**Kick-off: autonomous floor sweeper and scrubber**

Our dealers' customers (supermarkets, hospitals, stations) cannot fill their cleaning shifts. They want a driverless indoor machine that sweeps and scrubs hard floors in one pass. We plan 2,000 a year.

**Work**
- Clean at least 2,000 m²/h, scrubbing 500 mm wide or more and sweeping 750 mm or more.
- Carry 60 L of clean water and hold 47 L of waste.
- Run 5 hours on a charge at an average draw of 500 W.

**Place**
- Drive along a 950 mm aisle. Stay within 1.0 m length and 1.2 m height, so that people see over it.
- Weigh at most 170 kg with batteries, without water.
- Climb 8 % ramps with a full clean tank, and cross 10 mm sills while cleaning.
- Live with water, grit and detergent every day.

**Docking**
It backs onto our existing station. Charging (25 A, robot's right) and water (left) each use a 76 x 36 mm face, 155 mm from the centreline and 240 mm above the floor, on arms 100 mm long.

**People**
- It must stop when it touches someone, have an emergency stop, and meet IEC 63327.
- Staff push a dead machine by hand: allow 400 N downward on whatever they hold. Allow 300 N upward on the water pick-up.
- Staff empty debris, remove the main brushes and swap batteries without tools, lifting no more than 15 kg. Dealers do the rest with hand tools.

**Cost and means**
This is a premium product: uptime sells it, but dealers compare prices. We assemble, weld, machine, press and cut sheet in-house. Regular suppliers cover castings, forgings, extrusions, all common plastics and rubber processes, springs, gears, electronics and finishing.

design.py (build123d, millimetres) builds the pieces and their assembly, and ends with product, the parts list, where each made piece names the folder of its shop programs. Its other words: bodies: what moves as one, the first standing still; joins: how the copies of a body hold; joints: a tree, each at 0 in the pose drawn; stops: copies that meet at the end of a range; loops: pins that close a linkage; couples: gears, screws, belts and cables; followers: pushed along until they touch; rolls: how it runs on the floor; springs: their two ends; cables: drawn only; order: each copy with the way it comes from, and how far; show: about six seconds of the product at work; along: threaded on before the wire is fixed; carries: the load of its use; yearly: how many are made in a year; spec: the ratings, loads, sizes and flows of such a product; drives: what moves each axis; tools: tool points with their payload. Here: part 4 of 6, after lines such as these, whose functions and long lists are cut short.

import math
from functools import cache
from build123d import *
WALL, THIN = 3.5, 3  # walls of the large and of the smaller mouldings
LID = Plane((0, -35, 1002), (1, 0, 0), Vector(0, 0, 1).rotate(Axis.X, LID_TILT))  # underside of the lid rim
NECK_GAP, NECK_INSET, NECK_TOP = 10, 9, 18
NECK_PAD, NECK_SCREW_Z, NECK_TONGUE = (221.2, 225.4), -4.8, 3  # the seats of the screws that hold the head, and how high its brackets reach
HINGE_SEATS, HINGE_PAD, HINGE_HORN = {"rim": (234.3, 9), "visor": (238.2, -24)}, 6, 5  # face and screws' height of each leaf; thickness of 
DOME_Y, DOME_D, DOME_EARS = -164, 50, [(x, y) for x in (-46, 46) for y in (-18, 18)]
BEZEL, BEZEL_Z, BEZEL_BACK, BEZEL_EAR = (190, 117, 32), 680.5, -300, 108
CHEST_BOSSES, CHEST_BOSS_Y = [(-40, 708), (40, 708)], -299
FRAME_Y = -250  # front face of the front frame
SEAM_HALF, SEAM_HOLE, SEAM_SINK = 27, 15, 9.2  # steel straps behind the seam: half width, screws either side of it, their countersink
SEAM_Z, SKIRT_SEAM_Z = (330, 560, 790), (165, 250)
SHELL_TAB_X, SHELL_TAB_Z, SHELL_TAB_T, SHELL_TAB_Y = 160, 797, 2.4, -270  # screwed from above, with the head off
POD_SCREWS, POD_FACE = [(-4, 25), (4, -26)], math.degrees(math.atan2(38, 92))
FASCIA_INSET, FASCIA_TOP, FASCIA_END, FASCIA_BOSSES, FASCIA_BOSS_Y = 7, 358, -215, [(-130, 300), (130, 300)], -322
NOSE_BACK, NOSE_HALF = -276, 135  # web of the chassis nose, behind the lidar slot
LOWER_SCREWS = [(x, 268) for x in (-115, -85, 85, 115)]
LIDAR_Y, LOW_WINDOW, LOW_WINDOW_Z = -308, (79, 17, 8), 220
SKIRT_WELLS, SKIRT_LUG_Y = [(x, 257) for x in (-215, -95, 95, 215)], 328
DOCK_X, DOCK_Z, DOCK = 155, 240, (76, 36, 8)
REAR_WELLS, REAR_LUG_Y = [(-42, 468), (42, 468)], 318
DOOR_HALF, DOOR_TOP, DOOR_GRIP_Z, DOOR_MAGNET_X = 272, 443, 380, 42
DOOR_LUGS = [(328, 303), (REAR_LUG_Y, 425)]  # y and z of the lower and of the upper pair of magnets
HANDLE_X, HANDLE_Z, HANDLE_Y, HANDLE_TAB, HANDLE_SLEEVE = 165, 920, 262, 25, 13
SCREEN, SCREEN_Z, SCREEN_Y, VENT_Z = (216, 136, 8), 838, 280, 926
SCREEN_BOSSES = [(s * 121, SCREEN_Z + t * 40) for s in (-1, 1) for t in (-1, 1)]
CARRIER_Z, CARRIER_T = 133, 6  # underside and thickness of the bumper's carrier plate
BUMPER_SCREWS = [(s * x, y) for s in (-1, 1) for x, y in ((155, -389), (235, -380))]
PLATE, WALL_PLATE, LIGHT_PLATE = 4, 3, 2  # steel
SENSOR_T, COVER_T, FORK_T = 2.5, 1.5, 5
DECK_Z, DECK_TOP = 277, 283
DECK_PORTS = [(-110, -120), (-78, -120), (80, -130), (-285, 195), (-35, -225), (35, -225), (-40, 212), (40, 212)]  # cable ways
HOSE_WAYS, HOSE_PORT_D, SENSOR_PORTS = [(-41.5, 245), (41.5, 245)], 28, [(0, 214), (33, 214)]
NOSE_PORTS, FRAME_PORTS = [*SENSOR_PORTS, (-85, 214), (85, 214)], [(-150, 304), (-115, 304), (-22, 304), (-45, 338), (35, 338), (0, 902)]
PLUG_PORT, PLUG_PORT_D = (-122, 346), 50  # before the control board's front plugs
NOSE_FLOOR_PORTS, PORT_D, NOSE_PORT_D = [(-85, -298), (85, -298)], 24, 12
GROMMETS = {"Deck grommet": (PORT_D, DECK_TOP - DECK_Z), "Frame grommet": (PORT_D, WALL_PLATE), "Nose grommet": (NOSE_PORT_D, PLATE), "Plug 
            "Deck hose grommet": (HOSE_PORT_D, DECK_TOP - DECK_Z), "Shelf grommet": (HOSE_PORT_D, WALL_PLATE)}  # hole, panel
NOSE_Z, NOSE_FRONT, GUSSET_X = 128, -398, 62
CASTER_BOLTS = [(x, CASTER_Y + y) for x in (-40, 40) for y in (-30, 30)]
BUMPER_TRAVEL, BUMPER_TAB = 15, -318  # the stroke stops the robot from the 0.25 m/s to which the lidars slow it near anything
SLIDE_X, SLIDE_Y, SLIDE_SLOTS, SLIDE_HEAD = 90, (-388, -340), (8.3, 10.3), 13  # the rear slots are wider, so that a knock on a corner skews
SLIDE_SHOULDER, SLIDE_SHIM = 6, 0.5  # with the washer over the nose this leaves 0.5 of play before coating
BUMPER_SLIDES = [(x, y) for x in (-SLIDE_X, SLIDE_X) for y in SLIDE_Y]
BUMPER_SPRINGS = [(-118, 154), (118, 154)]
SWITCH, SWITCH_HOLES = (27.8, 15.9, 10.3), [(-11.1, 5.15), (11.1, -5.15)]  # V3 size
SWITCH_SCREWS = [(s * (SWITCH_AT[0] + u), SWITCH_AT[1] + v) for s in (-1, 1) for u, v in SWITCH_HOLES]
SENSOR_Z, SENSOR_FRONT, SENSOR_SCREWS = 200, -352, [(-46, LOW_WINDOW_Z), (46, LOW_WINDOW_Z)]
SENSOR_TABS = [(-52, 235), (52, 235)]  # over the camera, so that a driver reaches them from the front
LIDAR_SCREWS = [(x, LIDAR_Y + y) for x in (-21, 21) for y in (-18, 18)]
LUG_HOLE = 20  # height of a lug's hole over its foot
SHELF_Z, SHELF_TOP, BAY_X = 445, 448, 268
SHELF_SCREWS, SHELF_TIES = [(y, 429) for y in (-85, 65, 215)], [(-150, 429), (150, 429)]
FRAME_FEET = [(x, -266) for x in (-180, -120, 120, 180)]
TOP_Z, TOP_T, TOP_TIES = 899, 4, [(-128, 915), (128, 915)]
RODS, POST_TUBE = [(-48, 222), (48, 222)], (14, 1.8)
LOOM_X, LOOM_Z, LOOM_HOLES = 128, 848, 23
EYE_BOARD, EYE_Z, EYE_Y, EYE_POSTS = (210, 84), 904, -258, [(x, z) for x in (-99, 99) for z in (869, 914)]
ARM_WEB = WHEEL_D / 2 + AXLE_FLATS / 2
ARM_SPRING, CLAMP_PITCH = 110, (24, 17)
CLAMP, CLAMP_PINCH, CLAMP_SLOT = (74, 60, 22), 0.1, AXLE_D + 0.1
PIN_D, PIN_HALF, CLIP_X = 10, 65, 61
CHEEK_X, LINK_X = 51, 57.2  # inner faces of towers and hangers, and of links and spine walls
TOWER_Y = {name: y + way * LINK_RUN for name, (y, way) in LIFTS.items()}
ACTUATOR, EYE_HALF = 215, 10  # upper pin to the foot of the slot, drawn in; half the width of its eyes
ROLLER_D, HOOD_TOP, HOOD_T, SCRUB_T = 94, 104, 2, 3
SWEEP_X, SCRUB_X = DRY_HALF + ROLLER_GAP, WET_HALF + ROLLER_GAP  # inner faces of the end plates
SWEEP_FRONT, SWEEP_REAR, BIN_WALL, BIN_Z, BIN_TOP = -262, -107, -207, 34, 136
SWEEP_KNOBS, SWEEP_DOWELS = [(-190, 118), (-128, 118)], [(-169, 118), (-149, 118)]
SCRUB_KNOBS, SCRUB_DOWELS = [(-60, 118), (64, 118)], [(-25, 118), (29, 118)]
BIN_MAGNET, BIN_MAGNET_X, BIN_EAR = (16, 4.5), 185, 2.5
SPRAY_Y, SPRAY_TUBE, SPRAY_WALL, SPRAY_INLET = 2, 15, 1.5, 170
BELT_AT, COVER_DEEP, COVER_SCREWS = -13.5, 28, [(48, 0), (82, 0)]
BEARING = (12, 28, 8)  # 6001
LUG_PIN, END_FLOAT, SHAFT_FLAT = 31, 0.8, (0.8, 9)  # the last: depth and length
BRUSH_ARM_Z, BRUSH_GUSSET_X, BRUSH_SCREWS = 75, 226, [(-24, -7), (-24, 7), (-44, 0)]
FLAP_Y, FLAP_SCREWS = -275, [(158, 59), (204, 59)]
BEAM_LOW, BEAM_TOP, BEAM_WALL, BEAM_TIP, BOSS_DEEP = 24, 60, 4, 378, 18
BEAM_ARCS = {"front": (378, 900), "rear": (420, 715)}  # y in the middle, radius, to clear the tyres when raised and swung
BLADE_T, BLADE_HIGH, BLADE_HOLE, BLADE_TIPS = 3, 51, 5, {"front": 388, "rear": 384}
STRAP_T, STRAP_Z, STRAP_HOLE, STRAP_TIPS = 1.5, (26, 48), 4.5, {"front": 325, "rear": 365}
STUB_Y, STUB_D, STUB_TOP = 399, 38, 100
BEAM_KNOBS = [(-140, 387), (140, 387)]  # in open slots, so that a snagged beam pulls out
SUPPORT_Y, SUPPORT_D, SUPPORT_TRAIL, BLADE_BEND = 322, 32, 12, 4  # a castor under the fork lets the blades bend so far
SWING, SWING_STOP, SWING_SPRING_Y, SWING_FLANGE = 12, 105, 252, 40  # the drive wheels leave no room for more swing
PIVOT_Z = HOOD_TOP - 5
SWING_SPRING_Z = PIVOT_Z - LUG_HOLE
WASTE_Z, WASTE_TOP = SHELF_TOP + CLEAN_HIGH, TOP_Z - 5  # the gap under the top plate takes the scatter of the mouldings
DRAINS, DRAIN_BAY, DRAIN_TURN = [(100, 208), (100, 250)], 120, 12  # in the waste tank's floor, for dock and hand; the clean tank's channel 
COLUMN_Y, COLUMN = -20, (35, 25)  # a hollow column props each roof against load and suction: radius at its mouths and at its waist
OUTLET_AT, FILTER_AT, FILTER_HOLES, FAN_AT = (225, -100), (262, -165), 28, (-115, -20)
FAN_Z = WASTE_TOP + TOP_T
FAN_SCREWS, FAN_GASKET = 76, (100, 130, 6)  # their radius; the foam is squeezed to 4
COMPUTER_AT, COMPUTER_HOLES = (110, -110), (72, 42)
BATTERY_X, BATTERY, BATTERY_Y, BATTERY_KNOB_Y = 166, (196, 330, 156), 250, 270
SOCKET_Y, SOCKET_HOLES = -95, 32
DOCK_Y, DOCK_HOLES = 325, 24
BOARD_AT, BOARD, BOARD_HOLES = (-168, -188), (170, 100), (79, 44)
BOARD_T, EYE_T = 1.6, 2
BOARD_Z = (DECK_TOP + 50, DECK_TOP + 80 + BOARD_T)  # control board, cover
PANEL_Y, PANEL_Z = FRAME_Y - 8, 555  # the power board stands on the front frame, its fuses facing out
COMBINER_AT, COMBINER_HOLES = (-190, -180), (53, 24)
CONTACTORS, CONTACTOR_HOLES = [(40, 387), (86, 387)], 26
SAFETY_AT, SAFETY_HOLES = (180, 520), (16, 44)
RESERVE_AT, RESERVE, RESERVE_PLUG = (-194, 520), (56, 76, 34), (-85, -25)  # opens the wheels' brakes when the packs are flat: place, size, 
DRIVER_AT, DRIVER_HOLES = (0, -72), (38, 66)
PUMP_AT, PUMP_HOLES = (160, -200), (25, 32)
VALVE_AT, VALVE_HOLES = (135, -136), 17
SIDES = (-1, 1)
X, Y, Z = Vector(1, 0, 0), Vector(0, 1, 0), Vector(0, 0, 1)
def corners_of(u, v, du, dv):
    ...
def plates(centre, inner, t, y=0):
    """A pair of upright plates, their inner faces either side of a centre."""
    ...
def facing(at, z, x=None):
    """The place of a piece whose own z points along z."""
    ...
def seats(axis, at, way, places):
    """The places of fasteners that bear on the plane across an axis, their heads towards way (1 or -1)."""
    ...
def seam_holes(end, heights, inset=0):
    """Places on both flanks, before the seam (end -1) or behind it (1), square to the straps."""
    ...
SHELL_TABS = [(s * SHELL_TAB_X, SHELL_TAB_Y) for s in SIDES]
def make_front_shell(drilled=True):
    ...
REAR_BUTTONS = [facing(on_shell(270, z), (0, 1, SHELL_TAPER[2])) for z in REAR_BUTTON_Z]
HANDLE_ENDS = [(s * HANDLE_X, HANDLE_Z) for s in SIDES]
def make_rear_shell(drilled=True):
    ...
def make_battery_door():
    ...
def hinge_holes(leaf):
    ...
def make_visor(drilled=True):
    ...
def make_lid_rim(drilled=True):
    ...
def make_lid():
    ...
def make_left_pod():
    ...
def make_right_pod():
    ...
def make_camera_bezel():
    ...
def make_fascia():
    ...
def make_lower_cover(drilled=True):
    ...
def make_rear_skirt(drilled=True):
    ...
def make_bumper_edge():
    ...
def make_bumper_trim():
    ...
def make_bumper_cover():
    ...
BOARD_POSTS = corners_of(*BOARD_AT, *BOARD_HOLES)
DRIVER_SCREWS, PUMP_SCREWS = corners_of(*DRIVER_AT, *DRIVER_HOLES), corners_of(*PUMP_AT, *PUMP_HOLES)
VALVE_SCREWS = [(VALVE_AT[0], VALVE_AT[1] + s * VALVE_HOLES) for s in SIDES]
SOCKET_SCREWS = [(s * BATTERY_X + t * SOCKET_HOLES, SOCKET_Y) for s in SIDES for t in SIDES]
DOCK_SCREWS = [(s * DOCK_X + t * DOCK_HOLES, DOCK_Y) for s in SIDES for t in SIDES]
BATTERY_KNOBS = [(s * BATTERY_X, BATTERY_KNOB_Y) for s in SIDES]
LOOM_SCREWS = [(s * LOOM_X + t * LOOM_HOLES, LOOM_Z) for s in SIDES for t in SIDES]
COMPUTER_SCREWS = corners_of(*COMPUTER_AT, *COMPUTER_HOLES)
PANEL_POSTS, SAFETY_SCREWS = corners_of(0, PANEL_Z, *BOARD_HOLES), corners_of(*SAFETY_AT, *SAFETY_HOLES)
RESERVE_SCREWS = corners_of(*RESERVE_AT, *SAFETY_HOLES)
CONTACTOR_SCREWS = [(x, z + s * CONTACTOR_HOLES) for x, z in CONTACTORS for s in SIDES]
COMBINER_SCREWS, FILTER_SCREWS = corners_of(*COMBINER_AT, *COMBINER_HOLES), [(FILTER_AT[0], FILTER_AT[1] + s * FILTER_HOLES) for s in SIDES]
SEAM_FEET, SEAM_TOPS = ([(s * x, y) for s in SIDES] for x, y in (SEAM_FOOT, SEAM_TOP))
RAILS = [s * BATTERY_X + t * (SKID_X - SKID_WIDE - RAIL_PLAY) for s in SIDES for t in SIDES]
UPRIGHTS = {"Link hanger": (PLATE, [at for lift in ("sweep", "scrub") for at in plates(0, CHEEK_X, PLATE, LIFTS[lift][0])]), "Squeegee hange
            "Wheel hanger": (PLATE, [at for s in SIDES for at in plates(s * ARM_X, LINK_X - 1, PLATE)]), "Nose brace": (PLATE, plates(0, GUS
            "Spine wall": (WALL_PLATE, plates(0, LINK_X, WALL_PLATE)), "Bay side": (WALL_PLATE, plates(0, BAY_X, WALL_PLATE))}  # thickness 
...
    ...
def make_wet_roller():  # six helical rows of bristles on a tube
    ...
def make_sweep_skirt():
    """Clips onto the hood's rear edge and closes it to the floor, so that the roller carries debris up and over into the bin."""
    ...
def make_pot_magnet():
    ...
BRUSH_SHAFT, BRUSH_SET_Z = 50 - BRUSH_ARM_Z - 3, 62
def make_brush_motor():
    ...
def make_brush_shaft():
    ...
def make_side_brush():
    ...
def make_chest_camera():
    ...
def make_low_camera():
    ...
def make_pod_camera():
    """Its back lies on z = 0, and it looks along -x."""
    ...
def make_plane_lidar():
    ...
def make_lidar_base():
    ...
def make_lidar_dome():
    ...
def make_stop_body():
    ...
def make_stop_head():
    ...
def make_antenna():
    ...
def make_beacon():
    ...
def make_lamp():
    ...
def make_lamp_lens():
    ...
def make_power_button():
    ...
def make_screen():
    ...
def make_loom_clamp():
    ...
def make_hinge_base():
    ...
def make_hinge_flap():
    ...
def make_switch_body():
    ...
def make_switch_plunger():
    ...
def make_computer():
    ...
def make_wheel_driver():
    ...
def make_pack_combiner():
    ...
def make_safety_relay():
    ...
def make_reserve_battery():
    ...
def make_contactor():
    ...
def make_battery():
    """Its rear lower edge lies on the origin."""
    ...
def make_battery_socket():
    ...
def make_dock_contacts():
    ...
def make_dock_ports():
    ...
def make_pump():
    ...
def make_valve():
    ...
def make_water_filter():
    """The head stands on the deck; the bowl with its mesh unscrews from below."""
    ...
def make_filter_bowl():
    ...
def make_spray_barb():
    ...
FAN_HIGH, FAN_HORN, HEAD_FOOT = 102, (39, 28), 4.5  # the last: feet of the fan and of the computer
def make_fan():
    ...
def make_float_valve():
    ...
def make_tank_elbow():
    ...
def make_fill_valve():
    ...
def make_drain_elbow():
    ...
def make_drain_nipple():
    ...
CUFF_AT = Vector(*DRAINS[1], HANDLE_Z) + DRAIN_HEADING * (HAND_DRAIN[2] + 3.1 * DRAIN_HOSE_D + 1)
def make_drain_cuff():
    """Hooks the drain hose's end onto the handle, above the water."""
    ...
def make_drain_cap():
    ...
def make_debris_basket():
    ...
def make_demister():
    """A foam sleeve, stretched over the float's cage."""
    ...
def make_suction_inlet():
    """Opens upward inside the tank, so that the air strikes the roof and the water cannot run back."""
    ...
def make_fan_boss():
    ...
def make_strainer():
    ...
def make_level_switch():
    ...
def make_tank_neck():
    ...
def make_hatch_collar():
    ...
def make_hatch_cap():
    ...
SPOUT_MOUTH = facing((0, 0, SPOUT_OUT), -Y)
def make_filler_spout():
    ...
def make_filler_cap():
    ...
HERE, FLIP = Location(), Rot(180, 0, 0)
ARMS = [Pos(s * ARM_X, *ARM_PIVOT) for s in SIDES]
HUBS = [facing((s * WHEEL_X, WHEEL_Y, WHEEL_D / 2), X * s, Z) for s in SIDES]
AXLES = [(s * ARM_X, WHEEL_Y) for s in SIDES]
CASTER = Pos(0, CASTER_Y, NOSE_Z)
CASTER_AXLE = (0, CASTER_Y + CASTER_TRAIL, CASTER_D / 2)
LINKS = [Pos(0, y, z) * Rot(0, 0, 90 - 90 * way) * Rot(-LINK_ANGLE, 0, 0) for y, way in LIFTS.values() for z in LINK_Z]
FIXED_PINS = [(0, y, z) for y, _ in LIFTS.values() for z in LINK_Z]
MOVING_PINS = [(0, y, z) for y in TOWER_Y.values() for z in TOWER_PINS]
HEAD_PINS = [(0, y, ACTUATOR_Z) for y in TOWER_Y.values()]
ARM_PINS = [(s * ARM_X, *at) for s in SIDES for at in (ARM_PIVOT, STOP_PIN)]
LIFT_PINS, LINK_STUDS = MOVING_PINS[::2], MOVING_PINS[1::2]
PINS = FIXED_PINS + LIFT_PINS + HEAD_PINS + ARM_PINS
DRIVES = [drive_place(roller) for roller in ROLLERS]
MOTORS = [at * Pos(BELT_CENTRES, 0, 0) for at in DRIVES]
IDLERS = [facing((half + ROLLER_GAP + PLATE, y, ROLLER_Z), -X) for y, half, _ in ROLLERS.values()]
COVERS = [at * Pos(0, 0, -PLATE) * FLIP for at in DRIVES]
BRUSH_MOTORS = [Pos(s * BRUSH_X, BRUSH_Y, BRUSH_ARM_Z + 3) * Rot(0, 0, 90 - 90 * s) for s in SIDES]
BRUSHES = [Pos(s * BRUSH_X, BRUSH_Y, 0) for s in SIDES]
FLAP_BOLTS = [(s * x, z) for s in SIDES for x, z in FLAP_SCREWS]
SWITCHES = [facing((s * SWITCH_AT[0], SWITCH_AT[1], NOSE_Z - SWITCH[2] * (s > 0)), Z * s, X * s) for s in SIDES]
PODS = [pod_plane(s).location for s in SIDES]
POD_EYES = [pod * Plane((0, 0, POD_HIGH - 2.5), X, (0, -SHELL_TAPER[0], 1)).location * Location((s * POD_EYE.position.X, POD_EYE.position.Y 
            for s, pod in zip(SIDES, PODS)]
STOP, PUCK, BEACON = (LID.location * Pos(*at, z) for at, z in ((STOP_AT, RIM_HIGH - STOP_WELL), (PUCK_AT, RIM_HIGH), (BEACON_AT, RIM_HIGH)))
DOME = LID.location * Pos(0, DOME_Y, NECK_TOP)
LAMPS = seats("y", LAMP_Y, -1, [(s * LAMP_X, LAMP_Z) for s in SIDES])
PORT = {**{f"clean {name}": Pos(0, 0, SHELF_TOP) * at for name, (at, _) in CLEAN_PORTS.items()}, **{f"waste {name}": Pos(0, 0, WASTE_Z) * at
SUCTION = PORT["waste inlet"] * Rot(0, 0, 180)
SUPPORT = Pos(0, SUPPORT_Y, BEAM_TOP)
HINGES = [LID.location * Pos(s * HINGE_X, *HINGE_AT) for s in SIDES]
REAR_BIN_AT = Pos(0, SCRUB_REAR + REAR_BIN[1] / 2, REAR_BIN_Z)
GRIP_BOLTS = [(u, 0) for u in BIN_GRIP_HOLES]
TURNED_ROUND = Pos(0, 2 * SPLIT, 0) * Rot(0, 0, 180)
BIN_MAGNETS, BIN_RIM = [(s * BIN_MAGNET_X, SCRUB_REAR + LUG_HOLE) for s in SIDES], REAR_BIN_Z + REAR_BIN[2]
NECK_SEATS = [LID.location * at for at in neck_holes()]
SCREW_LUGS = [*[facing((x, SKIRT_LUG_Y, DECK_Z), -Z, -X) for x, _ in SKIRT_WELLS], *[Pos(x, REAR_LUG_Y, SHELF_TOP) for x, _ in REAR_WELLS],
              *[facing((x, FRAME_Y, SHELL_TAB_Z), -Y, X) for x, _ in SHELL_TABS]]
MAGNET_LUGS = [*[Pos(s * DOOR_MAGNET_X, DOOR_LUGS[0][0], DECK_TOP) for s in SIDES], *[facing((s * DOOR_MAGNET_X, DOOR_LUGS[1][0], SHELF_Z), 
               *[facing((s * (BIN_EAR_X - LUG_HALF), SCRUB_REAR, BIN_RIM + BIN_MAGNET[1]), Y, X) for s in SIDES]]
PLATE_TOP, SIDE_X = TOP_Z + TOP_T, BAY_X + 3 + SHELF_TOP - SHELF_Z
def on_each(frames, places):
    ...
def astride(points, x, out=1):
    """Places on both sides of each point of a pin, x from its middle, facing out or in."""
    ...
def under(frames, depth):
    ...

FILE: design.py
def on_flank(at):
    """The place inside the front shell under a place on a pod's foot."""
    return at * Pos(0, 0, -WALL - 0.15) * FLIP


PLACES = {
    # welded chassis
    "Deck": [HERE], "Nose": [HERE], "Fascia bracket": [HERE],
    "Nose gusset": plates(0, GUSSET_X, PLATE),
    **{piece: places for piece, (_, places) in UPRIGHTS.items()},
    "Skirt strap": [TURNED_ROUND, HERE],
    "Battery rail": [Pos(x, 0, DECK_TOP) for x in RAILS],
    "Spring seat": [Pos(*at, SEAT_Z) for at in AXLES],
    "Lug": [*SCREW_LUGS, *MAGNET_LUGS, facing((1.5, SWING_SPRING_Y, PIVOT_Z), -Z, Y)],
    "Lug nut": on_each(SCREW_LUGS, seats("y", -WALL_PLATE, -1, [(0, LUG_HOLE)])),
    "Nose nut": seats("y", NOSE_BACK + PLATE, 1, LOWER_SCREWS),
    "Bay nut": [at for s in SIDES for at in seats("x", s * BAY_X, -s, SHELF_SCREWS)],
    # wheels
    "Wheel arm": ARMS,
    "Hub stator": HUBS, "Hub rotor": HUBS, "Tyre": HUBS,
    "Axle clamp": [Pos(*at, ARM_WEB - CLAMP_PINCH) for at in AXLES],
    "Axle screw": seats("z", ARM_WEB + PLATE, 1, [at for axle in AXLES for at in corners_of(*axle, *CLAMP_PITCH)]),
    "Wheel buffer": seats("z", ARM_WEB + PLATE, 1, AXLES) + seats("z", SEAT_Z, -1, AXLES),
    "Wheel spring": seats("z", ARM_WEB + PLATE, 1, AXLES),
    "Caster plate": [CASTER], "Caster fork": [CASTER],
    "Caster wheel": astride([CASTER_AXLE], 0),
    "Caster screw": seats("z", NOSE_Z - PLATE, -1, CASTER_BOLTS),
    "Caster nut": seats("z", NOSE_Z + PLATE, 1, CASTER_BOLTS),
    # lifts
    "Lift link": LINKS,
    "Lift tower": [Pos(0, y, HOOD_TOP) for y in TOWER_Y.values()],
    "Pivot pin": [facing(at, X) for at in PINS],
    "Pin clip": astride(PINS, CLIP_X + 0.02),
    "Pivot bush": astride([at for pair in zip(FIXED_PINS, MOVING_PINS) for at in pair], LINK_X, -1) + astride(ARM_PINS[::2], ARM_HALF),
    "Actuator case": [Location(at, (0, 0, turn)) for at, turn in zip(HEAD_PINS, (0, 0, 180))],
    "Link screw": astride(LINK_STUDS, CHEEK_X + PLATE), "Link nut": astride(LINK_STUDS, CHEEK_X, -1),
    "Actuator rod": [Pos(at) for at in LIFT_PINS],
    "Rod spacer": astride(LIFT_PINS, EYE_HALF + 0.2),
    "Head spacer": astride(HEAD_PINS, EYE_HALF + 0.2),
    # sweep and scrub modules
    "Sweep hood": [HERE], "Bin housing": [HERE], "Sweep drive plate": [HERE], "Sweep end frame": [HERE], "Sweep idler plate": [HERE],
    "Scrub hood": [HERE], "Scrub drive plate": [HERE], "Scrub end frame": [HERE], "Scrub idler plate": [HERE],
    "Left brush arm": [HERE], "Right brush arm": [HERE], "Arm gusset": plates(0, BRUSH_GUSSET_X, WALL_PLATE), "Sweep skirt": [HERE],
    "Spray bar": [Pos(0, SPRAY_Y, HOOD_TOP - SCRUB_T - SPRAY_TUBE / 2)],
    "Spray plug": seats("x", SCRUB_X + PLATE, 1, [SPRAY_END]),
    "Spray barb": [Pos(SPRAY_INLET, SPRAY_Y, HOOD_TOP - SCRUB_T)],
    "Bearing housing": DRIVES, "Drive shaft": DRIVES, "Roller pulley": DRIVES, "Belt": DRIVES,
    "Housing screw": on_each(DRIVES, seats("z", -PLATE, -1, HOUSING_SCREWS)),
    "Bearing outer ring": on_each(DRIVES, [HERE, Pos(0, 0, BEARING[2])]) + on_each(IDLERS, [Pos(0, 0, IDLER_SEAT)]),
    "Bearing inner ring": on_each(DRIVES, [HERE, Pos(0, 0, BEARING[2])]) + on_each(IDLERS, [Pos(0, 0, IDLER_SEAT)]),
    "Shaft seal": on_each(DRIVES, [Pos(0, 0, BEARINGS_DEEP)]),
    "Shaft circlip": on_each(DRIVES, [Pos(0, 0, SHAFT_GROOVE[1] + 0.05)]),
    "Drive pin": on_each(DRIVES, [facing((-13, 0, LUG_PIN), X)]),
    "Roller motor": MOTORS, "Roller motor rotor": MOTORS, "Motor pulley": MOTORS,
    "Motor screw": on_each(DRIVES, seats("z", -PLATE, -1, MOTOR_SCREWS)),
    "Roller set screw": on_each(DRIVES, [facing((0, BEARING[0] / 2 - SHAFT_FLAT[0] + 6, PULLEY_SCREW_Z), Y)]),
    "Motor set screw": on_each(MOTORS, [facing((0, MOTOR_FLAT + 4, PULLEY_SCREW_Z), Y)]),
    "Belt cover": COVERS,
    "Belt cover screw": on_each(COVERS, seats("z", 2, 1, COVER_SCREWS)),
    "Dry roller": DRIVES[:1], "Wet roller": DRIVES[1:],
    "Idler stub": IDLERS,
    "Stub screw": under(IDLERS, PLATE),
    "Idler dowel": seats("x", SWEEP_X, 1, SWEEP_DOWELS) + seats("x", SCRUB_X, 1, SCRUB_DOWELS),
    "Small knob": [*seats("x", SWEEP_X + 2 * PLATE, 1, SWEEP_KNOBS), *seats("x", SCRUB_X + 2 * PLATE, 1, SCRUB_KNOBS), *seats("z", DECK_TOP + 4, 1, BATTERY_KNOBS)],
    "Front bin": [Pos(0, (SWEEP_FRONT + BIN_WALL) / 2, BIN_Z + HOOD_T)],
    "Rear bin": [REAR_BIN_AT], "Bin handle": [REAR_BIN_AT * BIN_END],
    "Grip screw": on_each([REAR_BIN_AT * BIN_END], seats("z", -BIN_T, -1, GRIP_BOLTS)), "Grip nut": on_each([REAR_BIN_AT * BIN_END], seats("z", SENSOR_T, 1, GRIP_BOLTS)),
    "Bin magnet": seats("z", BIN_RIM, 1, BIN_MAGNETS), "Bin nut": seats("z", BIN_RIM - BIN_EAR, -1, BIN_MAGNETS),
    "Large clinch nut": seats("x", SWEEP_X, -1, SWEEP_KNOBS) + seats("x", SCRUB_X, -1, SCRUB_KNOBS) + seats("z", SHELF_Z, -1, RODS),
    "Brush motor": BRUSH_MOTORS, "Brush motor shaft": [at * Pos(0, 0, BRUSH_ARM_Z + 3) for at in BRUSHES],
    "Brush motor screw": on_each(BRUSH_MOTORS, seats("z", -3, -1, BRUSH_SCREWS)),
    "Side brush": BRUSHES,
    "Brush set screw": on_each(BRUSHES, [facing((0, MOTOR_FLAT + 10, BRUSH_SET_Z), Y)]),
    "Debris flap": [facing((s * FLAP_X, FLAP_Y, FLAP_Z), -Y, X) for s in SIDES],
    "Flap washer": seats("y", FLAP_Y - FLAP_T, -1, FLAP_BOLTS),
    "Flap nut": seats("y", FLAP_Y + WALL_PLATE, 1, FLAP_BOLTS),
    "Flap screw": seats("y", FLAP_Y - FLAP_T - 1, -1, FLAP_BOLTS),
    # squeegee
    "Pivot plate": [Pos(0, PIVOT_Y, 0)], "Swing post": [Pos(0, PIVOT_Y, 0)], "Swing hub": [Pos(0, PIVOT_Y, 0)],
    "Swing bush": seats("z", HUB_TOP, 1, [(0, PIVOT_Y)]) + seats("z", BEAM_TOP, -1, [(0, PIVOT_Y)]),
    "Post washer": seats("z", POST_FOOT, -1, [(0, PIVOT_Y)]),
    "Post screw": seats("z", POST_FOOT - 2, -1, [(0, PIVOT_Y)]),
    "Support stem": [SUPPORT], "Support fork": [SUPPORT], "Support wheel": [SUPPORT * facing((0, SUPPORT_TRAIL, SUPPORT_AXLE), X)],
    "Support nut": [SUPPORT * Pos(0, 0, FORK_T)], "Hose elbow": [Pos(0, STUB_Y, STUB_TOP)],
    "Swing spring": astride([(0, SWING_SPRING_Y, SWING_SPRING_Z)], 1.5),
    "Spring stud": seats("x", -10, 1, [(SWING_SPRING_Y, SWING_SPRING_Z)]),
    "Swing spigot": astride([(0, SWING_SPRING_Y, SWING_SPRING_Z)], SWING_FLANGE + FORK_T),
    "Squeegee bracket": [HERE], "Squeegee beam": [HERE], "Front blade": [HERE], "Rear blade": [HERE], "Front strap": [HERE], "Rear strap": [HERE],
    "Strap screw": [at for face in BEAM_ARCS for at in strap_places(face, BLADE_T + STRAP_T)],
    "Large knob": seats("z", BEAM_TOP + FORK_T, 1, BEAM_KNOBS),
    "Guide washer": seats("z", BEAM_TOP, 1, GUIDES),
    "Guide roller": seats("z", BEAM_TOP + 1.2, 1, GUIDES),
    "Guide screw": seats("z", BEAM_TOP, 1, GUIDES),
    # bumper and low sensors
    "Bumper carrier": [HERE], "Bumper trim": [HERE], "Bumper cover": [HERE], "Bumper edge": [HERE],
    "Bumper screw": seats("z", CARRIER_Z, -1, BUMPER_SCREWS),
    "Slide screw": seats("z", CARRIER_Z, -1, BUMPER_SLIDES),
    "Slide washer": seats("z", CARRIER_Z, -1, BUMPER_SLIDES),
    "Slide shim": seats("z", CARRIER_Z - SLIDE_SHOULDER, 1, BUMPER_SLIDES),
    "Bumper spring": seats("y", BUMPER_TAB, 1, BUMPER_SPRINGS),
    "Bumper spigot": seats("y", BUMPER_TAB, 1, BUMPER_SPRINGS) + seats("y", NOSE_BACK, -1, BUMPER_SPRINGS),
    "Bumper switch": SWITCHES, "Switch plunger": SWITCHES,
    "Switch screw": seats("z", NOSE_Z - SWITCH[2], -1, SWITCH_SCREWS),
    "Sensor bracket": [HERE], "Low camera": [HERE],
    "Plane lidar": [Pos(0, LIDAR_Y, SENSOR_Z)],
    "Lidar screw": seats("z", SENSOR_Z - SENSOR_T, -1, LIDAR_SCREWS),
    "Sensor screw": seats("y", SENSOR_FRONT - 2, -1, SENSOR_SCREWS) + seats("y", NOSE_BACK - SENSOR_T, -1, SENSOR_TABS),
    "Camera nut": seats("y", SENSOR_FRONT + SENSOR_T, 1, SENSOR_SCREWS),
    # electrics and water on the deck
    "Deck grommet": seats("z", DECK_TOP, 1, DECK_PORTS), "Deck hose grommet": seats("z", DECK_TOP, 1, HOSE_WAYS),
    "Nose grommet": seats("y", NOSE_BACK + PLATE, 1, NOSE_PORTS) + seats("z", NOSE_Z + PLATE, 1, NOSE_FLOOR_PORTS),
    "Frame grommet": seats("y", FRAME_Y, -1, FRAME_PORTS), "Plug grommet": seats("y", FRAME_Y, -1, [PLUG_PORT]), "Shelf grommet": seats("z", SHELF_Z, -1, HOSE_WAYS),
    "Power board": [facing((0, PANEL_Y, PANEL_Z), -Y, X)], "Control board": [Pos(*BOARD_AT, BOARD_Z[0])], "Board cover": [Pos(*BOARD_AT, BOARD_Z[1])],
    "Pack combiner": [Pos(*COMBINER_AT, DECK_TOP)], "Safety relay": [facing((SAFETY_AT[0], FRAME_Y, SAFETY_AT[1]), -Y, X)], "Contactor": [facing((x, FRAME_Y, z), -Y, X) for x, z in CONTACTORS],
    "Contactor screw": seats("y", FRAME_Y - 4, -1, CONTACTOR_SCREWS), "Contactor nut": seats("y", FRAME_Y + WALL_PLATE, 1, CONTACTOR_SCREWS), "Relay screw": seats("y", FRAME_Y - HEAD_FOOT, -1, SAFETY_SCREWS + RESERVE_SCREWS),
    "Reserve battery": [facing((RESERVE_AT[0], FRAME_Y, RESERVE_AT[1]), -Y, X)],
    "Short standoff": seats("y", FRAME_Y, -1, PANEL_POSTS + EYE_POSTS),
    "Long standoff": seats("z", DECK_TOP, 1, BOARD_POSTS),
    "Top standoff": seats("z", BOARD_Z[0] + BOARD_T, 1, BOARD_POSTS),
    "Board screw": seats("z", BOARD_Z[1] + COVER_T, 1, BOARD_POSTS) + seats("y", EYE_Y - EYE_T, -1, EYE_POSTS) + seats("y", FRAME_Y - 2.5, -1, LOOM_SCREWS) + seats("y", PANEL_Y - BOARD_T, -1, PANEL_POSTS),
    "Loom clamp": [facing((s * LOOM_X, FRAME_Y, LOOM_Z), -Y, X) for s in SIDES],
    "Wheel driver": [Pos(*DRIVER_AT, DECK_TOP)], "Pump": [Pos(*PUMP_AT, DECK_TOP)], "Water valve": [Pos(*VALVE_AT, DECK_TOP)],
    "Unit screw": seats("z", DECK_TOP + 4, 1, DRIVER_SCREWS + PUMP_SCREWS + VALVE_SCREWS + FILTER_SCREWS + COMBINER_SCREWS),
    "Water filter": [Pos(*FILTER_AT, DECK_TOP)], "Filter bowl": [Pos(*FILTER_AT, DECK_TOP)],
    "Battery": [Pos(s * BATTERY_X, BATTERY_Y, DECK_TOP) for s in SIDES],
    "Battery socket": [Pos(s * BATTERY_X, SOCKET_Y, DECK_TOP) for s in SIDES],
    "Dock contacts": [Pos(-DOCK_X, DOCK_Y, DECK_Z)], "Dock ports": [Pos(DOCK_X, DOCK_Y, DECK_Z)],
    "Socket screw": seats("z", DECK_TOP + 4, 1, SOCKET_SCREWS), "Dock screw": seats("z", DECK_TOP, 1, DOCK_SCREWS), "Deck screw": seats("z", DECK_TOP + 3, 1, FRAME_FEET),
    # upper frame and tanks
    "Shelf": [HERE], "Front frame": [HERE], "Top plate": [HERE], "Head bracket": [HERE],
    "Shelf screw": [at for s in SIDES for at in seats("x", s * SIDE_X, s, SHELF_SCREWS)],
    "Small clinch nut": seats("y", FRAME_Y + 6, 1, SHELF_TIES) + seats("y", FRAME_Y + 3 + TOP_T, 1, TOP_TIES),
    "Frame screw": seats("y", FRAME_Y, -1, SHELF_TIES + TOP_TIES),

    "Tie rod": seats("z", PLATE_TOP + 10.5, 1, [*RODS, (0, COLUMN_Y)]),
    "Tie rod nut": seats("z", PLATE_TOP, 1, RODS) + seats("z", WASTE_TOP + PLATE, 1, [(0, COLUMN_Y)]),
    "Plate post": seats("z", SHELF_TOP, 1, RODS), "Tank clamp": [Pos(0, COLUMN_Y, WASTE_TOP)], "Column nut": seats("z", SHELF_Z, -1, [(0, COLUMN_Y)]),
    "Right strap": [HERE], "Left strap": [HERE], "Strap foot screw": seats("z", DECK_TOP + PLATE, 1, SEAM_FEET), "Strap top screw": seats("z", PLATE_TOP + PLATE, 1, SEAM_TOPS),
    "Clean tank": [Pos(0, 0, SHELF_TOP)], "Waste tank": [Pos(0, 0, WASTE_Z)],
    "Tank neck": [PORT["clean filler"]], "Filler spout": [PORT["clean filler"]], "Filler cap": [PORT["clean filler"] * SPOUT_MOUTH],
    "Hatch collar": [PORT["waste hatch"]], "Hatch cap": [PORT["waste hatch"]], "Debris basket": [SUCTION], "Demister": [PORT["waste air"]],
    "Drain nipple": [PORT["waste drain"]], "Drain cuff": [Pos(CUFF_AT)], "Drain cap": [Pos(CUFF_AT)],
    "Tank elbow": [PORT["clean vent"]], "Fill valve": [PORT["clean dock"] * Rot(0, 0, 180)], "Drain elbow": [PORT["waste hose"] * Rot(0, 0, DRAIN_TURN)],
    "Level switch": [PORT["clean level"], PORT["waste level"]],
    "Strainer": [PORT["clean outlet"]], "Suction inlet": [SUCTION], "Float valve": [PORT["waste air"]],
    "Fan boss": seats("z", WASTE_TOP, 1, FAN_BOLTS), "Fan gasket": [Pos(*FAN_AT, WASTE_TOP)], "Suction fan": [Pos(*FAN_AT, FAN_Z)],
    "Fan screw": seats("z", FAN_Z + HEAD_FOOT, 1, FAN_BOLTS),
    "Computer": [Pos(*COMPUTER_AT, PLATE_TOP)],
    "Computer screw": seats("z", PLATE_TOP + HEAD_FOOT, 1, COMPUTER_SCREWS),
    "Eye board": [facing((0, EYE_Y, EYE_Z), -Y, X)],
    # skin
    "Front shell": [HERE], "Rear shell": [HERE], "Battery door": [HERE], "Camera bezel": [HERE], "Fascia": [HERE], "Lower cover": [HERE], "Rear skirt": [HERE],
    "Chest camera": [HERE], "Touchscreen": [HERE],
    "Right pod": PODS[:1], "Left pod": PODS[1:], "Pod camera": POD_EYES,
    "Pod screw": [on_flank(pod * Pos(s * u, v)) for s, pod in zip(SIDES, PODS) for u, v in POD_SCREWS],
    "Shell screw": [*seats("y", BEZEL_BACK, 1, [(s * BEZEL_EAR, BEZEL_Z) for s in SIDES]), *seats("y", CHEST_BOSS_Y + 2, 1, CHEST_BOSSES),
                    *seats("y", FASCIA_BOSS_Y + LIGHT_PLATE, 1, FASCIA_BOSSES), *seats("y", SCREEN_Y - 3, -1, SCREEN_BOSSES)],
    "Nose screw": seats("y", NOSE_BACK - THIN, -1, LOWER_SCREWS),
    "Cover screw": seats("y", SKIRT_LUG_Y + THIN, 1, SKIRT_WELLS) + seats("y", REAR_LUG_Y + THIN, 1, REAR_WELLS) + seats("z", SHELL_TAB_Z + SHELL_TAB_T, 1, SHELL_TABS),
    "Lamp": LAMPS, "Lamp lens": LAMPS,
    "Seam screw": [at * Pos(0, 0, 4.48 - SEAM_SINK / 2) for heights, inset in ((SEAM_Z, 0), (SKIRT_SEAM_Z, 1)) for end in SIDES for at in seam_holes(end, heights, inset)],
    "Power button": REAR_BUTTONS[:1], "Release button": REAR_BUTTONS[1:],
    "Small panel nut": under([*LAMPS, PUCK], THIN) + under(REAR_BUTTONS, WALL),
    "Door magnet": [facing((s * DOOR_MAGNET_X, y, z), Y) for y, z in DOOR_LUGS for s in SIDES],
    "Handle": [Pos(0, HANDLE_Y + THIN, HANDLE_Z)],
    "Handle sleeve": seats("y", HANDLE_Y, 1, HANDLE_ENDS),
    "Handle screw": seats("y", HANDLE_Y - TOP_T, -1, HANDLE_ENDS),
    "Visor": [LID.location], "Lid rim": [LID.location], "Lid": [LID.location],
    "Lid screw": on_each([LID.location], seats("z", NECK_TOP - THIN, -1, [(x, DOME_Y + y) for x, y in DOME_EARS])),
    "Hinge base": HINGES, "Hinge flap": HINGES, "Hinge screw": under(on_each([LID.location], hinge_holes("visor") + hinge_holes("rim")), HINGE_PAD),
    "Neck screw": NECK_SEATS, "Neck nut": under(NECK_SEATS, NECK_PAD[1] - NECK_PAD[0] + WALL_PLATE),
    "Dome lidar": [DOME], "Lidar dome": [DOME],
    "Stop button": [STOP], "Stop button head": [STOP], "Antenna": [PUCK], "Beacon": [BEACON],
    "Large panel nut": under([STOP, BEACON], THIN),
}


def placed(name, piece):
    return [at * piece for at in PLACES[name]]


if __name__ == "__main__":
    assembly = Compound(children=[
        *placed("Deck", make_deck()),  # Deck
        *placed("Nose", make_nose()),  # Nose
        *placed("Fascia bracket", make_fascia_bracket()),  # Fascia bracket
        *placed("Nose gusset", make_nose_gusset()),  # Nose gusset
        *placed("Nose brace", make_nose_brace()),  # Nose brace
        *placed("Battery rail", make_battery_rail()),  # Battery rail
        *placed("Spine wall", make_spine_wall()),  # Spine wall
        *placed("Bay side", make_bay_side()),  # Bay side
        *placed("Link hanger", make_link_hanger()),  # Link hanger
        *placed("Squeegee hanger", make_squeegee_hanger()),  # Squeegee hanger
        *placed("Skirt strap", make_skirt_strap()),  # Skirt strap
        *placed("Wheel hanger", make_wheel_hanger()),  # Wheel hanger
        *placed("Spring seat", make_spring_seat()),  # Spring seat
        *placed("Lug", make_lug()),  # Lug
        *placed("Lug nut", make_clinch_nut(5)),  # Lug nut
        *placed("Nose nut", make_clinch_nut(5)),  # Nose nut
        *placed("Bay nut", make_clinch_nut(5)),  # Bay nut
        *placed("Wheel arm", make_wheel_arm()),  # Wheel arm
        *placed("Hub stator", make_hub_stator()),  # Hub stator
        *placed("Hub rotor", make_hub_rotor()),  # Hub rotor
        *placed("Tyre", make_tyre()),  # Tyre
        *placed("Axle clamp", make_axle_clamp()),  # Axle clamp
        *placed("Axle screw", make_cap_screw(8, 20)),  # Axle screw
        *placed("Wheel buffer", make_buffer()),  # Wheel buffer
        *placed("Wheel spring", make_wheel_spring()),  # Wheel spring
        *placed("Caster plate", make_caster_plate()),  # Caster plate
        *placed("Caster fork", make_caster_fork()),  # Caster fork
        *placed("Caster wheel", make_caster_wheel()),  # Caster wheel
        *placed("Caster screw", make_cap_screw(8, 20)),  # Caster screw
        *placed("Caster nut", make_lock_nut(8)),  # Caster nut
        *placed("Lift link", make_lift_link()),  # Lift link
        *placed("Lift tower", make_lift_tower()),  # Lift tower
        *placed("Pivot pin", make_pivot_pin()),  # Pivot pin
        *placed("Link screw", make_shoulder_screw(10, 6, 8, 15)),  # Link screw
        *placed("Link nut", make_lock_nut(8)),  # Link nut
        *placed("Pin clip", make_e_clip()),  # Pin clip
        *placed("Pivot bush", make_bush(10, 12, 18, 1, 4)),  # Pivot bush
        *placed("Actuator case", make_actuator_case()),  # Actuator case
        *placed("Actuator rod", make_actuator_rod()),  # Actuator rod
        *placed("Rod spacer", make_rod_spacer()),  # Rod spacer
        *placed("Head spacer", make_head_spacer()),  # Head spacer
        *placed("Sweep hood", make_sweep_hood()),  # Sweep hood
        *placed("Bin housing", make_bin_housing()),  # Bin housing
        *placed("Sweep drive plate", make_sweep_drive_plate()),  # Sweep drive plate
        *placed("Sweep end frame", make_sweep_end_frame()),  # Sweep end frame
        *placed("Sweep idler plate", make_sweep_idler_plate()),  # Sweep idler plate
        *placed("Scrub hood", make_scrub_hood()),  # Scrub hood
        *placed("Scrub drive plate", make_scrub_drive_plate()),  # Scrub drive plate
        *placed("Scrub end frame", make_scrub_end_frame()),  # Scrub end frame
        *placed("Scrub idler plate", make_scrub_idler_plate()),  # Scrub idler plate
        *placed("Left brush arm", make_left_brush_arm()),  # Left brush arm
        *placed("Right brush arm", make_right_brush_arm()),  # Right brush arm
        *placed("Arm gusset", make_arm_gusset()),  # Arm gusset
        *placed("Sweep skirt", make_sweep_skirt()),  # Sweep skirt
        *placed("Spray bar", make_spray_bar()),  # Spray bar
        *placed("Spray barb", make_spray_barb()),  # Spray barb
        *placed("Spray plug", make_screw_plug()),  # Spray plug
        *placed("Bearing housing", make_bearing_housing()),  # Bearing housing
        *placed("Drive shaft", make_drive_shaft()),  # Drive shaft
        *placed("Roller pulley", make_pulley(0)),  # Roller pulley
        *placed("Belt", make_belt()),  # Belt
        *placed("Housing screw", make_button_screw(4, 10)),  # Housing screw
        *placed("Bearing outer ring", make_ring(INNER_RING + 0.1, BEARING[1], BEARING[2])),  # Bearing outer ring
        *placed("Bearing inner ring", make_ring(BEARING[0], INNER_RING, BEARING[2])),  # Bearing inner ring
        *placed("Shaft seal", make_shaft_seal()),  # Shaft seal
        *placed("Shaft circlip", make_circlip()),  # Shaft circlip
        *placed("Drive pin", make_dowel(5, 26)),  # Drive pin
        *placed("Roller motor", make_roller_motor()),  # Roller motor
        *placed("Roller motor rotor", make_roller_rotor()),  # Roller motor rotor
        *placed("Motor pulley", make_pulley(1)),  # Motor pulley
        *placed("Motor screw", make_button_screw(4, 10)),  # Motor screw
        *placed("Roller set screw", make_set_screw(6)),  # Roller set screw
        *placed("Motor set screw", make_set_screw(4)),  # Motor set screw
        *placed("Belt cover", make_belt_cover()),  # Belt cover
        *placed("Belt cover screw", make_button_screw(4, 6)),  # Belt cover screw
        *placed("Dry roller", make_dry_roller()),  # Dry roller
        *placed("Wet roller", make_wet_roller()),  # Wet roller
        *placed("Idler stub", make_idler_stub()),  # Idler stub
        *placed("Stub screw", make_button_screw(6, 12)),  # Stub screw
        *placed("Idler dowel", make_dowel(5, 10)),  # Idler dowel
        *placed("Small knob", make_star_knob(6, 12)),  # Small knob
        *placed("Front bin", make_front_bin()),  # Front bin
        *placed("Rear bin", make_rear_bin()),  # Rear bin
        *placed("Bin handle", make_bin_handle()),  # Bin handle
        *placed("Grip screw", make_button_screw(4, 12)),  # Grip screw
        *placed("Grip nut", make_lock_nut(4)),  # Grip nut
        *placed("Bin magnet", make_pot_magnet()),  # Bin magnet
        *placed("Bin nut", make_lock_nut(4)),  # Bin nut
        *placed("Large clinch nut", make_clinch_nut(6)),  # Large clinch nut
        *placed("Brush motor", make_brush_motor()),  # Brush motor
        *placed("Brush motor shaft", make_brush_shaft()),  # Brush motor shaft
        *placed("Brush motor screw", make_button_screw(4, 8)),  # Brush motor screw
        *placed("Side brush", make_side_brush()),  # Side brush
        *placed("Brush set screw", make_set_screw(10)),  # Brush set screw
        *placed("Debris flap", make_debris_flap()),  # Debris flap
        *placed("Flap washer", make_ring(5.3, 15, 1)),  # Flap washer
        *placed("Flap nut", make_clinch_nut(5)),  # Flap nut
        *placed("Flap screw", make_button_screw(5, 10)),  # Flap screw
        *placed("Pivot plate", make_pivot_plate()),  # Pivot plate
        *placed("Swing post", make_swing_post()),  # Swing post
        *placed("Swing hub", make_swing_hub()),  # Swing hub
        *placed("Swing bush", make_bush(20, HUB_BORE, 30, 1.5, 16.5)),  # Swing bush
        *placed("Post washer", make_ring(8.4, 30, 2)),  # Post washer
        *placed("Post screw", make_button_screw(8, 16)),  # Post screw
        *placed("Support stem", make_support_stem()),  # Support stem
        *placed("Support fork", make_support_fork()),  # Support fork
        *placed("Support wheel", make_support_wheel()),  # Support wheel
        *placed("Support nut", make_lock_nut(8)),  # Support nut
        *placed("Hose elbow", make_hose_elbow()),  # Hose elbow
        *placed("Swing spring", make_swing_spring()),  # Swing spring
        *placed("Spring stud", make_dowel(6, 20)),  # Spring stud
        *placed("Swing spigot", make_button_screw(5, 12)),  # Swing spigot
        *placed("Squeegee bracket", make_squeegee_bracket()),  # Squeegee bracket
        *placed("Squeegee beam", make_squeegee_beam()),  # Squeegee beam
        *placed("Front blade", make_front_blade()),  # Front blade
        *placed("Rear blade", make_rear_blade()),  # Rear blade
        *placed("Front strap", make_front_strap()),  # Front strap
        *placed("Rear strap", make_rear_strap()),  # Rear strap
        *placed("Strap screw", make_button_screw(4, 10)),  # Strap screw
        *placed("Large knob", make_star_knob(8, 16)),  # Large knob
        *placed("Guide washer", make_ring(10.5, 20, 1)),  # Guide washer
        *placed("Guide roller", make_guide_roller()),  # Guide roller
        *placed("Guide screw", make_shoulder_screw(10, 16, 8, 13)),  # Guide screw
        *placed("Bumper carrier", make_bumper_carrier()),  # Bumper carrier
        *placed("Bumper trim", make_bumper_trim()),  # Bumper trim
        *placed("Bumper cover", make_bumper_cover()),  # Bumper cover
        *placed("Bumper edge", make_bumper_edge()),  # Bumper edge
        *placed("Bumper screw", make_tapping_screw(25)),  # Bumper screw
        *placed("Slide screw", make_shoulder_screw(8, SLIDE_SHOULDER, 6, 8)),  # Slide screw
        *placed("Slide shim", make_ring(8.2, SLIDE_HEAD, SLIDE_SHIM)),  # Slide shim
        *placed("Slide washer", make_ring(8.4, 16, 1)),  # Slide washer
        *placed("Bumper spring", make_bumper_spring()),  # Bumper spring
        *placed("Bumper spigot", make_cap_screw(4, 6)),  # Bumper spigot
        *placed("Bumper switch", make_switch_body()),  # Bumper switch
        *placed("Switch plunger", make_switch_plunger()),  # Switch plunger
        *placed("Switch screw", make_cap_screw(3, 14)),  # Switch screw
        *placed("Sensor bracket", make_sensor_bracket()),  # Sensor bracket
        *placed("Low camera", make_low_camera()),  # Low camera
        *placed("Plane lidar", make_plane_lidar()),  # Plane lidar
        *placed("Lidar screw", make_button_screw(3, 8)),  # Lidar screw
        *placed("Sensor screw", make_button_screw(4, 8)),  # Sensor screw
        *placed("Camera nut", make_clinch_nut(4)),  # Camera nut
        *placed("Deck grommet", make_grommet(*GROMMETS["Deck grommet"])),  # Deck grommet
        *placed("Nose grommet", make_grommet(*GROMMETS["Nose grommet"])),  # Nose grommet
        *placed("Frame grommet", make_grommet(*GROMMETS["Frame grommet"])),  # Frame grommet
        *placed("Plug grommet", make_grommet(*GROMMETS["Plug grommet"])),  # Plug grommet
        *placed("Deck hose grommet", make_grommet(*GROMMETS["Deck hose grommet"])),  # Deck hose grommet
        *placed("Shelf grommet", make_grommet(*GROMMETS["Shelf grommet"])),  # Shelf grommet
        *placed("Power board", make_power_board()),  # Power board
        *placed("Pack combiner", make_pack_combiner()),  # Pack combiner
        *placed("Safety relay", make_safety_relay()),  # Safety relay
        *placed("Reserve battery", make_reserve_battery()),  # Reserve battery
        *placed("Contactor", make_contactor()),  # Contactor
        *placed("Contactor screw", make_button_screw(4, 10)),  # Contactor screw
        *placed("Contactor nut", make_clinch_nut(4)),  # Contactor nut
        *placed("Relay screw", make_button_screw(3, 8)),  # Relay screw
        *placed("Control board", make_control_board()),  # Control board
        *placed("Board cover", make_board_cover()),  # Board cover
        *placed("Short standoff", make_standoff(8)),  # Short standoff
        *placed("Long standoff", make_standoff(50)),  # Long standoff
        *placed("Top standoff", make_standoff(30)),  # Top standoff
        *placed("Board screw", make_button_screw(3, 6)),  # Board screw
        *placed("Loom clamp", make_loom_clamp()),  # Loom clamp
        *placed("Wheel driver", make_wheel_driver()),  # Wheel driver
        *placed("Pump", make_pump()),  # Pump
        *placed("Water valve", make_valve()),  # Water valve
        *placed("Water filter", make_water_filter()),  # Water filter
        *placed("Filter bowl", make_filter_bowl()),  # Filter bowl
        *placed("Unit screw", make_button_screw(4, 8)),  # Unit screw
        *placed("Battery", make_battery()),  # Battery
        *placed("Battery socket", make_battery_socket()),  # Battery socket
        *placed("Dock contacts", make_dock_contacts()),  # Dock contacts
        *placed("Dock ports", make_dock_ports()),  # Dock ports
        *placed("Socket screw", make_button_screw(5, 10)),  # Socket screw
        *placed("Dock screw", make_button_screw(5, 16)),  # Dock screw
        *placed("Deck screw", make_button_screw(5, 8)),  # Deck screw
        *placed("Shelf", make_shelf()),  # Shelf
        *placed("Front frame", make_front_frame()),  # Front frame
        *placed("Top plate", make_top_plate()),  # Top plate
        *placed("Head bracket", make_head_bracket()),  # Head bracket
        *placed("Shelf screw", make_button_screw(5, 8)),  # Shelf screw
        *placed("Small clinch nut", make_clinch_nut(5)),  # Small clinch nut
        *placed("Frame screw", make_button_screw(5, 10)),  # Frame screw
        *placed("Tie rod", make_threaded_rod(6, 474)),  # Tie rod
        *placed("Plate post", make_plate_post()),  # Plate post
        *placed("Tank clamp", make_tank_clamp()),  # Tank clamp
        *placed("Column nut", make_clinch_nut(6)),  # Column nut
        *placed("Right strap", make_right_strap()),  # Right strap
        *placed("Left strap", make_left_strap()),  # Left strap
        *placed("Strap foot screw", make_button_screw(5, 10)),  # Strap foot screw
        *placed("Strap top screw", make_button_screw(5, 8)),  # Strap top screw
        *placed("Tie rod nut", make_lock_nut(6)),  # Tie rod nut
        *placed("Clean tank", make_clean_tank()),  # Clean tank
        *placed("Waste tank", make_waste_tank()),  # Waste tank
        *placed("Tank neck", make_tank_neck()),  # Tank neck
        *placed("Filler spout", make_filler_spout()),  # Filler spout
        *placed("Filler cap", make_filler_cap()),  # Filler cap
        *placed("Hatch collar", make_hatch_collar()),  # Hatch collar
        *placed("Hatch cap", make_hatch_cap()),  # Hatch cap
        *placed("Debris basket", make_debris_basket()),  # Debris basket
        *placed("Demister", make_demister()),  # Demister
        *placed("Drain nipple", make_drain_nipple()),  # Drain nipple
        *placed("Drain cuff", make_drain_cuff()),  # Drain cuff
        *placed("Drain cap", make_drain_cap()),  # Drain cap
        *placed("Tank elbow", make_tank_elbow()),  # Tank elbow
        *placed("Fill valve", make_fill_valve()),  # Fill valve
        *placed("Drain elbow", make_drain_elbow()),  # Drain elbow
        *placed("Level switch", make_level_switch()),  # Level switch
        *placed("Strainer", make_strainer()),  # Strainer
        *placed("Suction inlet", make_suction_inlet()),  # Suction inlet
        *placed("Float valve", make_float_valve()),  # Float valve
        *placed("Fan boss", make_fan_boss()),  # Fan boss
        *placed("Fan gasket", make_ring(*FAN_GASKET)),  # Fan gasket
        *placed("Suction fan", make_fan()),  # Suction fan
        *placed("Fan screw", make_button_screw(5, 12)),  # Fan screw
        *placed("Computer", make_computer()),  # Computer
        *placed("Computer screw", make_button_screw(3, 8)),  # Computer screw
        *placed("Eye board", make_eye_board()),  # Eye board
        *placed("Front shell", make_front_shell()),  # Front shell
        *placed("Rear shell", make_rear_shell()),  # Rear shell
        *placed("Battery door", make_battery_door()),  # Battery door
        *placed("Camera bezel", make_camera_bezel()),  # Camera bezel
        *placed("Fascia", make_fascia()),  # Fascia
        *placed("Lower cover", make_lower_cover()),  # Lower cover
        *placed("Rear skirt", make_rear_skirt()),  # Rear skirt
        *placed("Chest camera", make_chest_camera()),  # Chest camera
        *placed("Touchscreen", make_screen()),  # Touchscreen
        *placed("Right pod", make_right_pod()),  # Right pod
        *placed("Left pod", make_left_pod()),  # Left pod
        *placed("Pod camera", make_pod_camera()),  # Pod camera
        *placed("Pod screw", make_tapping_screw(16)),  # Pod screw
        *placed("Shell screw", make_tapping_screw(13)),  # Shell screw
        *placed("Nose screw", make_button_screw(5, 10)),  # Nose screw
        *placed("Cover screw", make_button_screw(5, 8)),  # Cover screw
        *placed("Lamp", make_lamp()),  # Lamp
        *placed("Lamp lens", make_lamp_lens()),  # Lamp lens
        *placed("Power button", make_power_button()),  # Power button
        *placed("Release button", make_power_button()),  # Release button
        *placed("Seam screw", make_sunk_screw(8)),  # Seam screw
        *placed("Small panel nut", make_panel_nut(16)),  # Small panel nut
        *placed("Door magnet", make_ring(0, 15, 4)),  # Door magnet
        *placed("Handle", make_handle()),  # Handle
        *placed("Handle sleeve", make_ring(8.4, HANDLE_SLEEVE, THIN)),  # Handle sleeve
        *placed("Handle screw", make_button_screw(8, 20)),  # Handle screw
        *placed("Visor", make_visor()),  # Visor
        *placed("Lid rim", make_lid_rim()),  # Lid rim
        *placed("Lid", make_lid()),  # Lid
        *placed("Lid screw", make_tapping_screw(13)),  # Lid screw
        *placed("Hinge base", make_hinge_base()),  # Hinge base
        *placed("Hinge flap", make_hinge_flap()),  # Hinge flap
        *placed("Hinge screw", make_button_screw(4, 10)),  # Hinge screw
        *placed("Neck screw", make_button_screw(4, 10)),  # Neck screw
        *placed("Neck nut", make_clinch_nut(4)),  # Neck nut
        *placed("Dome lidar", make_lidar_base()),  # Dome lidar
        *placed("Lidar dome", make_lidar_dome()),  # Lidar dome
        *placed("Stop button", make_stop_body()),  # Stop button
        *placed("Stop button head", make_stop_head()),  # Stop button head
        *placed("Antenna", make_antenna()),  # Antenna
        *placed("Beacon", make_beacon()),  # Beacon
        *placed("Large panel nut", make_panel_nut(22)),  # Large panel nut
    ])


# ---------------------------------------------------------------- the product
def copies(*pieces):
    return [f"{piece}-{n + 1}" for piece in pieces for n in range(len(PLACES[piece]))]


def some(piece, first, last=None):
    return copies(piece)[first - 1:last or first]


def share(k, of, *pieces):
    """The k-th of so many equal shares of each piece's copies."""
    return [copy for piece in pieces for n in [len(PLACES[piece]) // of] for copy in copies(piece)[k * n:(k + 1) * n]]


def place_of(copy):
    piece, _, n = copy.rpartition("-")
    return PLACES[piece][int(n) - 1]


def numbers(vector):
    return [round(v, 4) + 0.0 for v in vector]


def axis_of(copy, axis=Z):
    at = place_of(copy)
    return (at * Pos(axis)).position - at.position


def made(material, finish, *pieces, **more):
    return {piece: {"folder": piece.lower().replace(" ", "_"), "material": material, "finish": finish, **more} for piece in pieces}


def standard(name, *pieces, **more):
    return {piece: {"bought": name, **more} for piece in pieces}


def unit(name, finish, material, grams, threads=()):
    return {"bought": name, "finish": finish, "material": material, "grams": grams, **({"threads": list(threads)} if threads else {})}


FOR_STAINLESS = {"material": "hardened stainless steel A286", "finish": "stainless steel"}  # clinch nuts of the kind that is sold for stainless sheet
PITCH = {3: 0.5, 4: 0.7, 5: 0.8, 6: 1, 8: 1.25, 16: 1, 22: 1, 34: 2, 52: 3, 80: 3, 140: 4}


def thread(male, d, start, end):
    return {"male": male, "d": d, "pitch": PITCH[d], "from": list(start), "to": list(end)}


def stud(d, length):
    return [thread(True, d, (0, 0, 0), (0, 0, -length))]


def tapped(d, places, start, end):
    return [thread(False, d, (x, y, start), (x, y, end)) for x, y in places]


BLACK, RUBBER, STEEL, CHARCOAL = "#1b1c1e plastic", "black rubber", "stainless steel", "#303134 plastic"
HUB_MOTOR = "brushless hub motor 170 mm, 24 V 250 W, planetary gearbox 5:1, encoder and spring brake"
TWIN_CASTER = "twin wheel swivel castor 100 mm, plate 100 x 80, 120 kg"
ACTUATOR_UNIT = "lead screw linear actuator 24 V 40 W, 750 N, stroke 72, with slotted rod eye, end switches and potentiometer"
SUPPORT_CASTER, LID_HINGE = "swivel castor 32 mm with M8 stem, 25 kg", "torque hinge 36 wide, 1.5 N m, with stop at 105 degrees"
WATER_FILTER = "in-line water filter, 100 mesh, 8 mm barbs, shuts off when its bowl is unscrewed"
ROLLER_MOTOR = "brushless motor 57 mm, 24 V 200 W, 3000 rpm, with built-in driver"
BRUSH_MOTOR = "right-angle gear motor 24 V 25 W, 150 rpm"
SEALED_BEARING = "sealed deep groove ball bearing 6001-2RS, 12 x 28 x 8"
MICROSWITCH = "sealed limit switch 28 x 16 x 10 with pin plunger, 5 A, 1 NO"
STOP_UNIT, LAMP_UNIT, DOME_UNIT = "short-body emergency stop switch, M22, latching, 2 NC, 24 V 2 A", "LED lamp 12 V 3 W, M16", "dome lidar 12 V 7 W"

PIECES = {
    **made("ABS", "#5a6176 paint", "Front shell", "Rear shell", "Battery door"),
    **made("ABS", "#a4a6ab paint", "Lid rim"),
    **made("SAN", "#0e0e12 plastic", "Visor"),
    **made("ABS", CHARCOAL, "Lid", "Left pod", "Right pod", "Fascia", "Bumper cover", "Belt cover"),
    **made("PP", CHARCOAL, "Lower cover", "Rear skirt"),
    **made("ABS", "#55565c plastic", "Camera bezel"),
    **made("ABS", "#ff7a1e plastic", "Bumper trim"),
    **made("PP", BLACK, "Front bin", "Rear bin"),
    **made("HDPE", "#d9dcdf plastic", "Clean tank", "Waste tank"),
    **made("rubber EPDM", RUBBER, "Bumper edge", "Debris flap"),
    **made("rubber NR", "#0a66cc plastic", "Front blade", "Rear blade"),
    **made("aluminium A380", "black paint", "Squeegee beam"),
    **made("mild steel S235", "black paint", "Deck", "Nose", "Nose gusset", "Nose brace", "Battery rail", "Fascia bracket", "Spine wall", "Bay side", "Link hanger", "Wheel hanger", "Spring seat",
           "Squeegee hanger", "Skirt strap", "Right strap", "Left strap", "Tank clamp", "Lug", "Shelf", "Front frame", "Top plate", "Head bracket",
           "Axle clamp", "Lift link", "Bumper carrier", "Handle", "Pivot plate", "Swing hub"),
    **made("structural steel S355", "black paint", "Wheel arm", "Squeegee bracket"),
    **made("stainless steel 304", "black paint", "Sweep hood", "Bin housing", "Sweep drive plate", "Sweep end frame", "Sweep idler plate", "Scrub hood", "Scrub drive plate", "Scrub end frame",
           "Scrub idler plate", "Left brush arm", "Right brush arm", "Arm gusset", "Lift tower", "Spray bar"),
    **made("stainless steel 304", STEEL, "Pivot pin", "Drive shaft", "Idler stub", "Swing post", "Rod spacer", "Head spacer", "Plate post", "Bin handle", "Front strap", "Rear strap", "Bumper spring", "Swing spring"),
    **made("spring steel", "black paint", "Wheel spring"),
    **made("aluminium 5052-H32", "aluminium", "Sensor bracket", "Board cover"),
    **made("aluminium 6061-T6", "aluminium", "Bearing housing"),
    **made("FR4", "green plastic", "Power board", "Control board"),
    **made("FR4", BLACK, "Eye board"),
    **standard("ISO7380 M3x6", "Board screw"), **standard("ISO7380 M3x8", "Lidar screw", "Computer screw", "Relay screw"), **standard("ISO4762 M3x14", "Switch screw"),
    **standard("ISO7380 M4x6", "Belt cover screw"), **standard("ISO7380 M4x8", "Brush motor screw", "Sensor screw", "Unit screw", finish="blackened steel"),
    **standard("ISO7380 M4x10", "Housing screw", "Motor screw", "Strap screw", "Neck screw", "Contactor screw", "Hinge screw", finish="blackened steel"), **standard("ISO4762 M4x6", "Bumper spigot"),
    **standard("ISO7380 M5x8", "Shelf screw", "Deck screw", "Cover screw", "Strap top screw", finish="blackened steel"),
    **standard("ISO7380 M4x12", "Grip screw"), **standard("ISO10642 M4x8", "Seam screw", finish="blackened steel"),
    **standard("ISO7380 M5x10", "Frame screw", "Nose screw", "Flap screw", "Socket screw", "Strap foot screw", finish="blackened steel"),

    **standard("ISO7380 M5x12", "Fan screw", "Swing spigot"), **standard("ISO7380 M5x16", "Dock screw"), **standard("ISO7380 M6x12", "Stub screw"),
    **standard("ISO7380 M8x16", "Post screw"), **standard("ISO7380 M8x20", "Handle screw"),
    **standard("ISO4762 M8x20", "Caster screw", "Axle screw", finish="blackened steel"),
    **standard("ISO4026 M4x4", "Motor set screw"), **standard("ISO4026 M4x6", "Roller set screw"), **standard("ISO4026 M4x10", "Brush set screw"),
    **standard("TAPPING 4.2x13", "Shell screw", "Lid screw"), **standard("TAPPING 4.2x16", "Pod screw"), **standard("TAPPING 4.2x25", "Bumper screw"),
    **standard("ISO10511 M4", "Bin nut", "Grip nut"), **standard("ISO7040 M6", "Tie rod nut"), **standard("ISO7040 M8", "Caster nut", "Link nut", "Support nut"),
    **standard("CLINCH M4", "Camera nut", "Neck nut", "Contactor nut"), **standard("CLINCH M5", "Small clinch nut", "Lug nut", "Nose nut", "Bay nut"), **standard("CLINCH M6", "Column nut"),
    **standard("CLINCH M5", "Flap nut", **FOR_STAINLESS), **standard("CLINCH M6", "Large clinch nut", **FOR_STAINLESS),
    **standard("ISO2338 6x20", "Spring stud"), **standard("ROD M6x474", "Tie rod"), **standard("DIN6799 8", "Pin clip"), **standard("MAGNET 15x4", "Door magnet"),
    "Idler dowel": unit("half-length grooved pin 5 x 10, ISO 8745", STEEL, "stainless steel", 1.5), "Drive pin": unit("centre-grooved pin 5 x 26, ISO 8742", STEEL, "stainless steel", 4),
    "Bin magnet": unit("pot magnet 16 x 4.5, M4 stud, 25 N", STEEL, "steel", 7.5, stud(4, 8)),
    "Handle sleeve": unit("spacer sleeve 8.4 x 13 x 3", STEEL, "stainless steel", 1.8),
    "Loom clamp": unit("flat cable clamp 35 x 12", BLACK, "pa6", 2),
    "Sweep skirt": unit("clip-on edge strip with 20 mm lip, for 2 mm sheet, 488 long", RUBBER, "rubber", 48),
    "Fan gasket": unit("self-adhesive closed-cell foam gasket 100 x 130 x 6", RUBBER, "foam", 5),
    "Bearing outer ring": unit(SEALED_BEARING, "steel", "bearing steel", 15), "Bearing inner ring": unit(SEALED_BEARING, "steel", "bearing steel", 6),
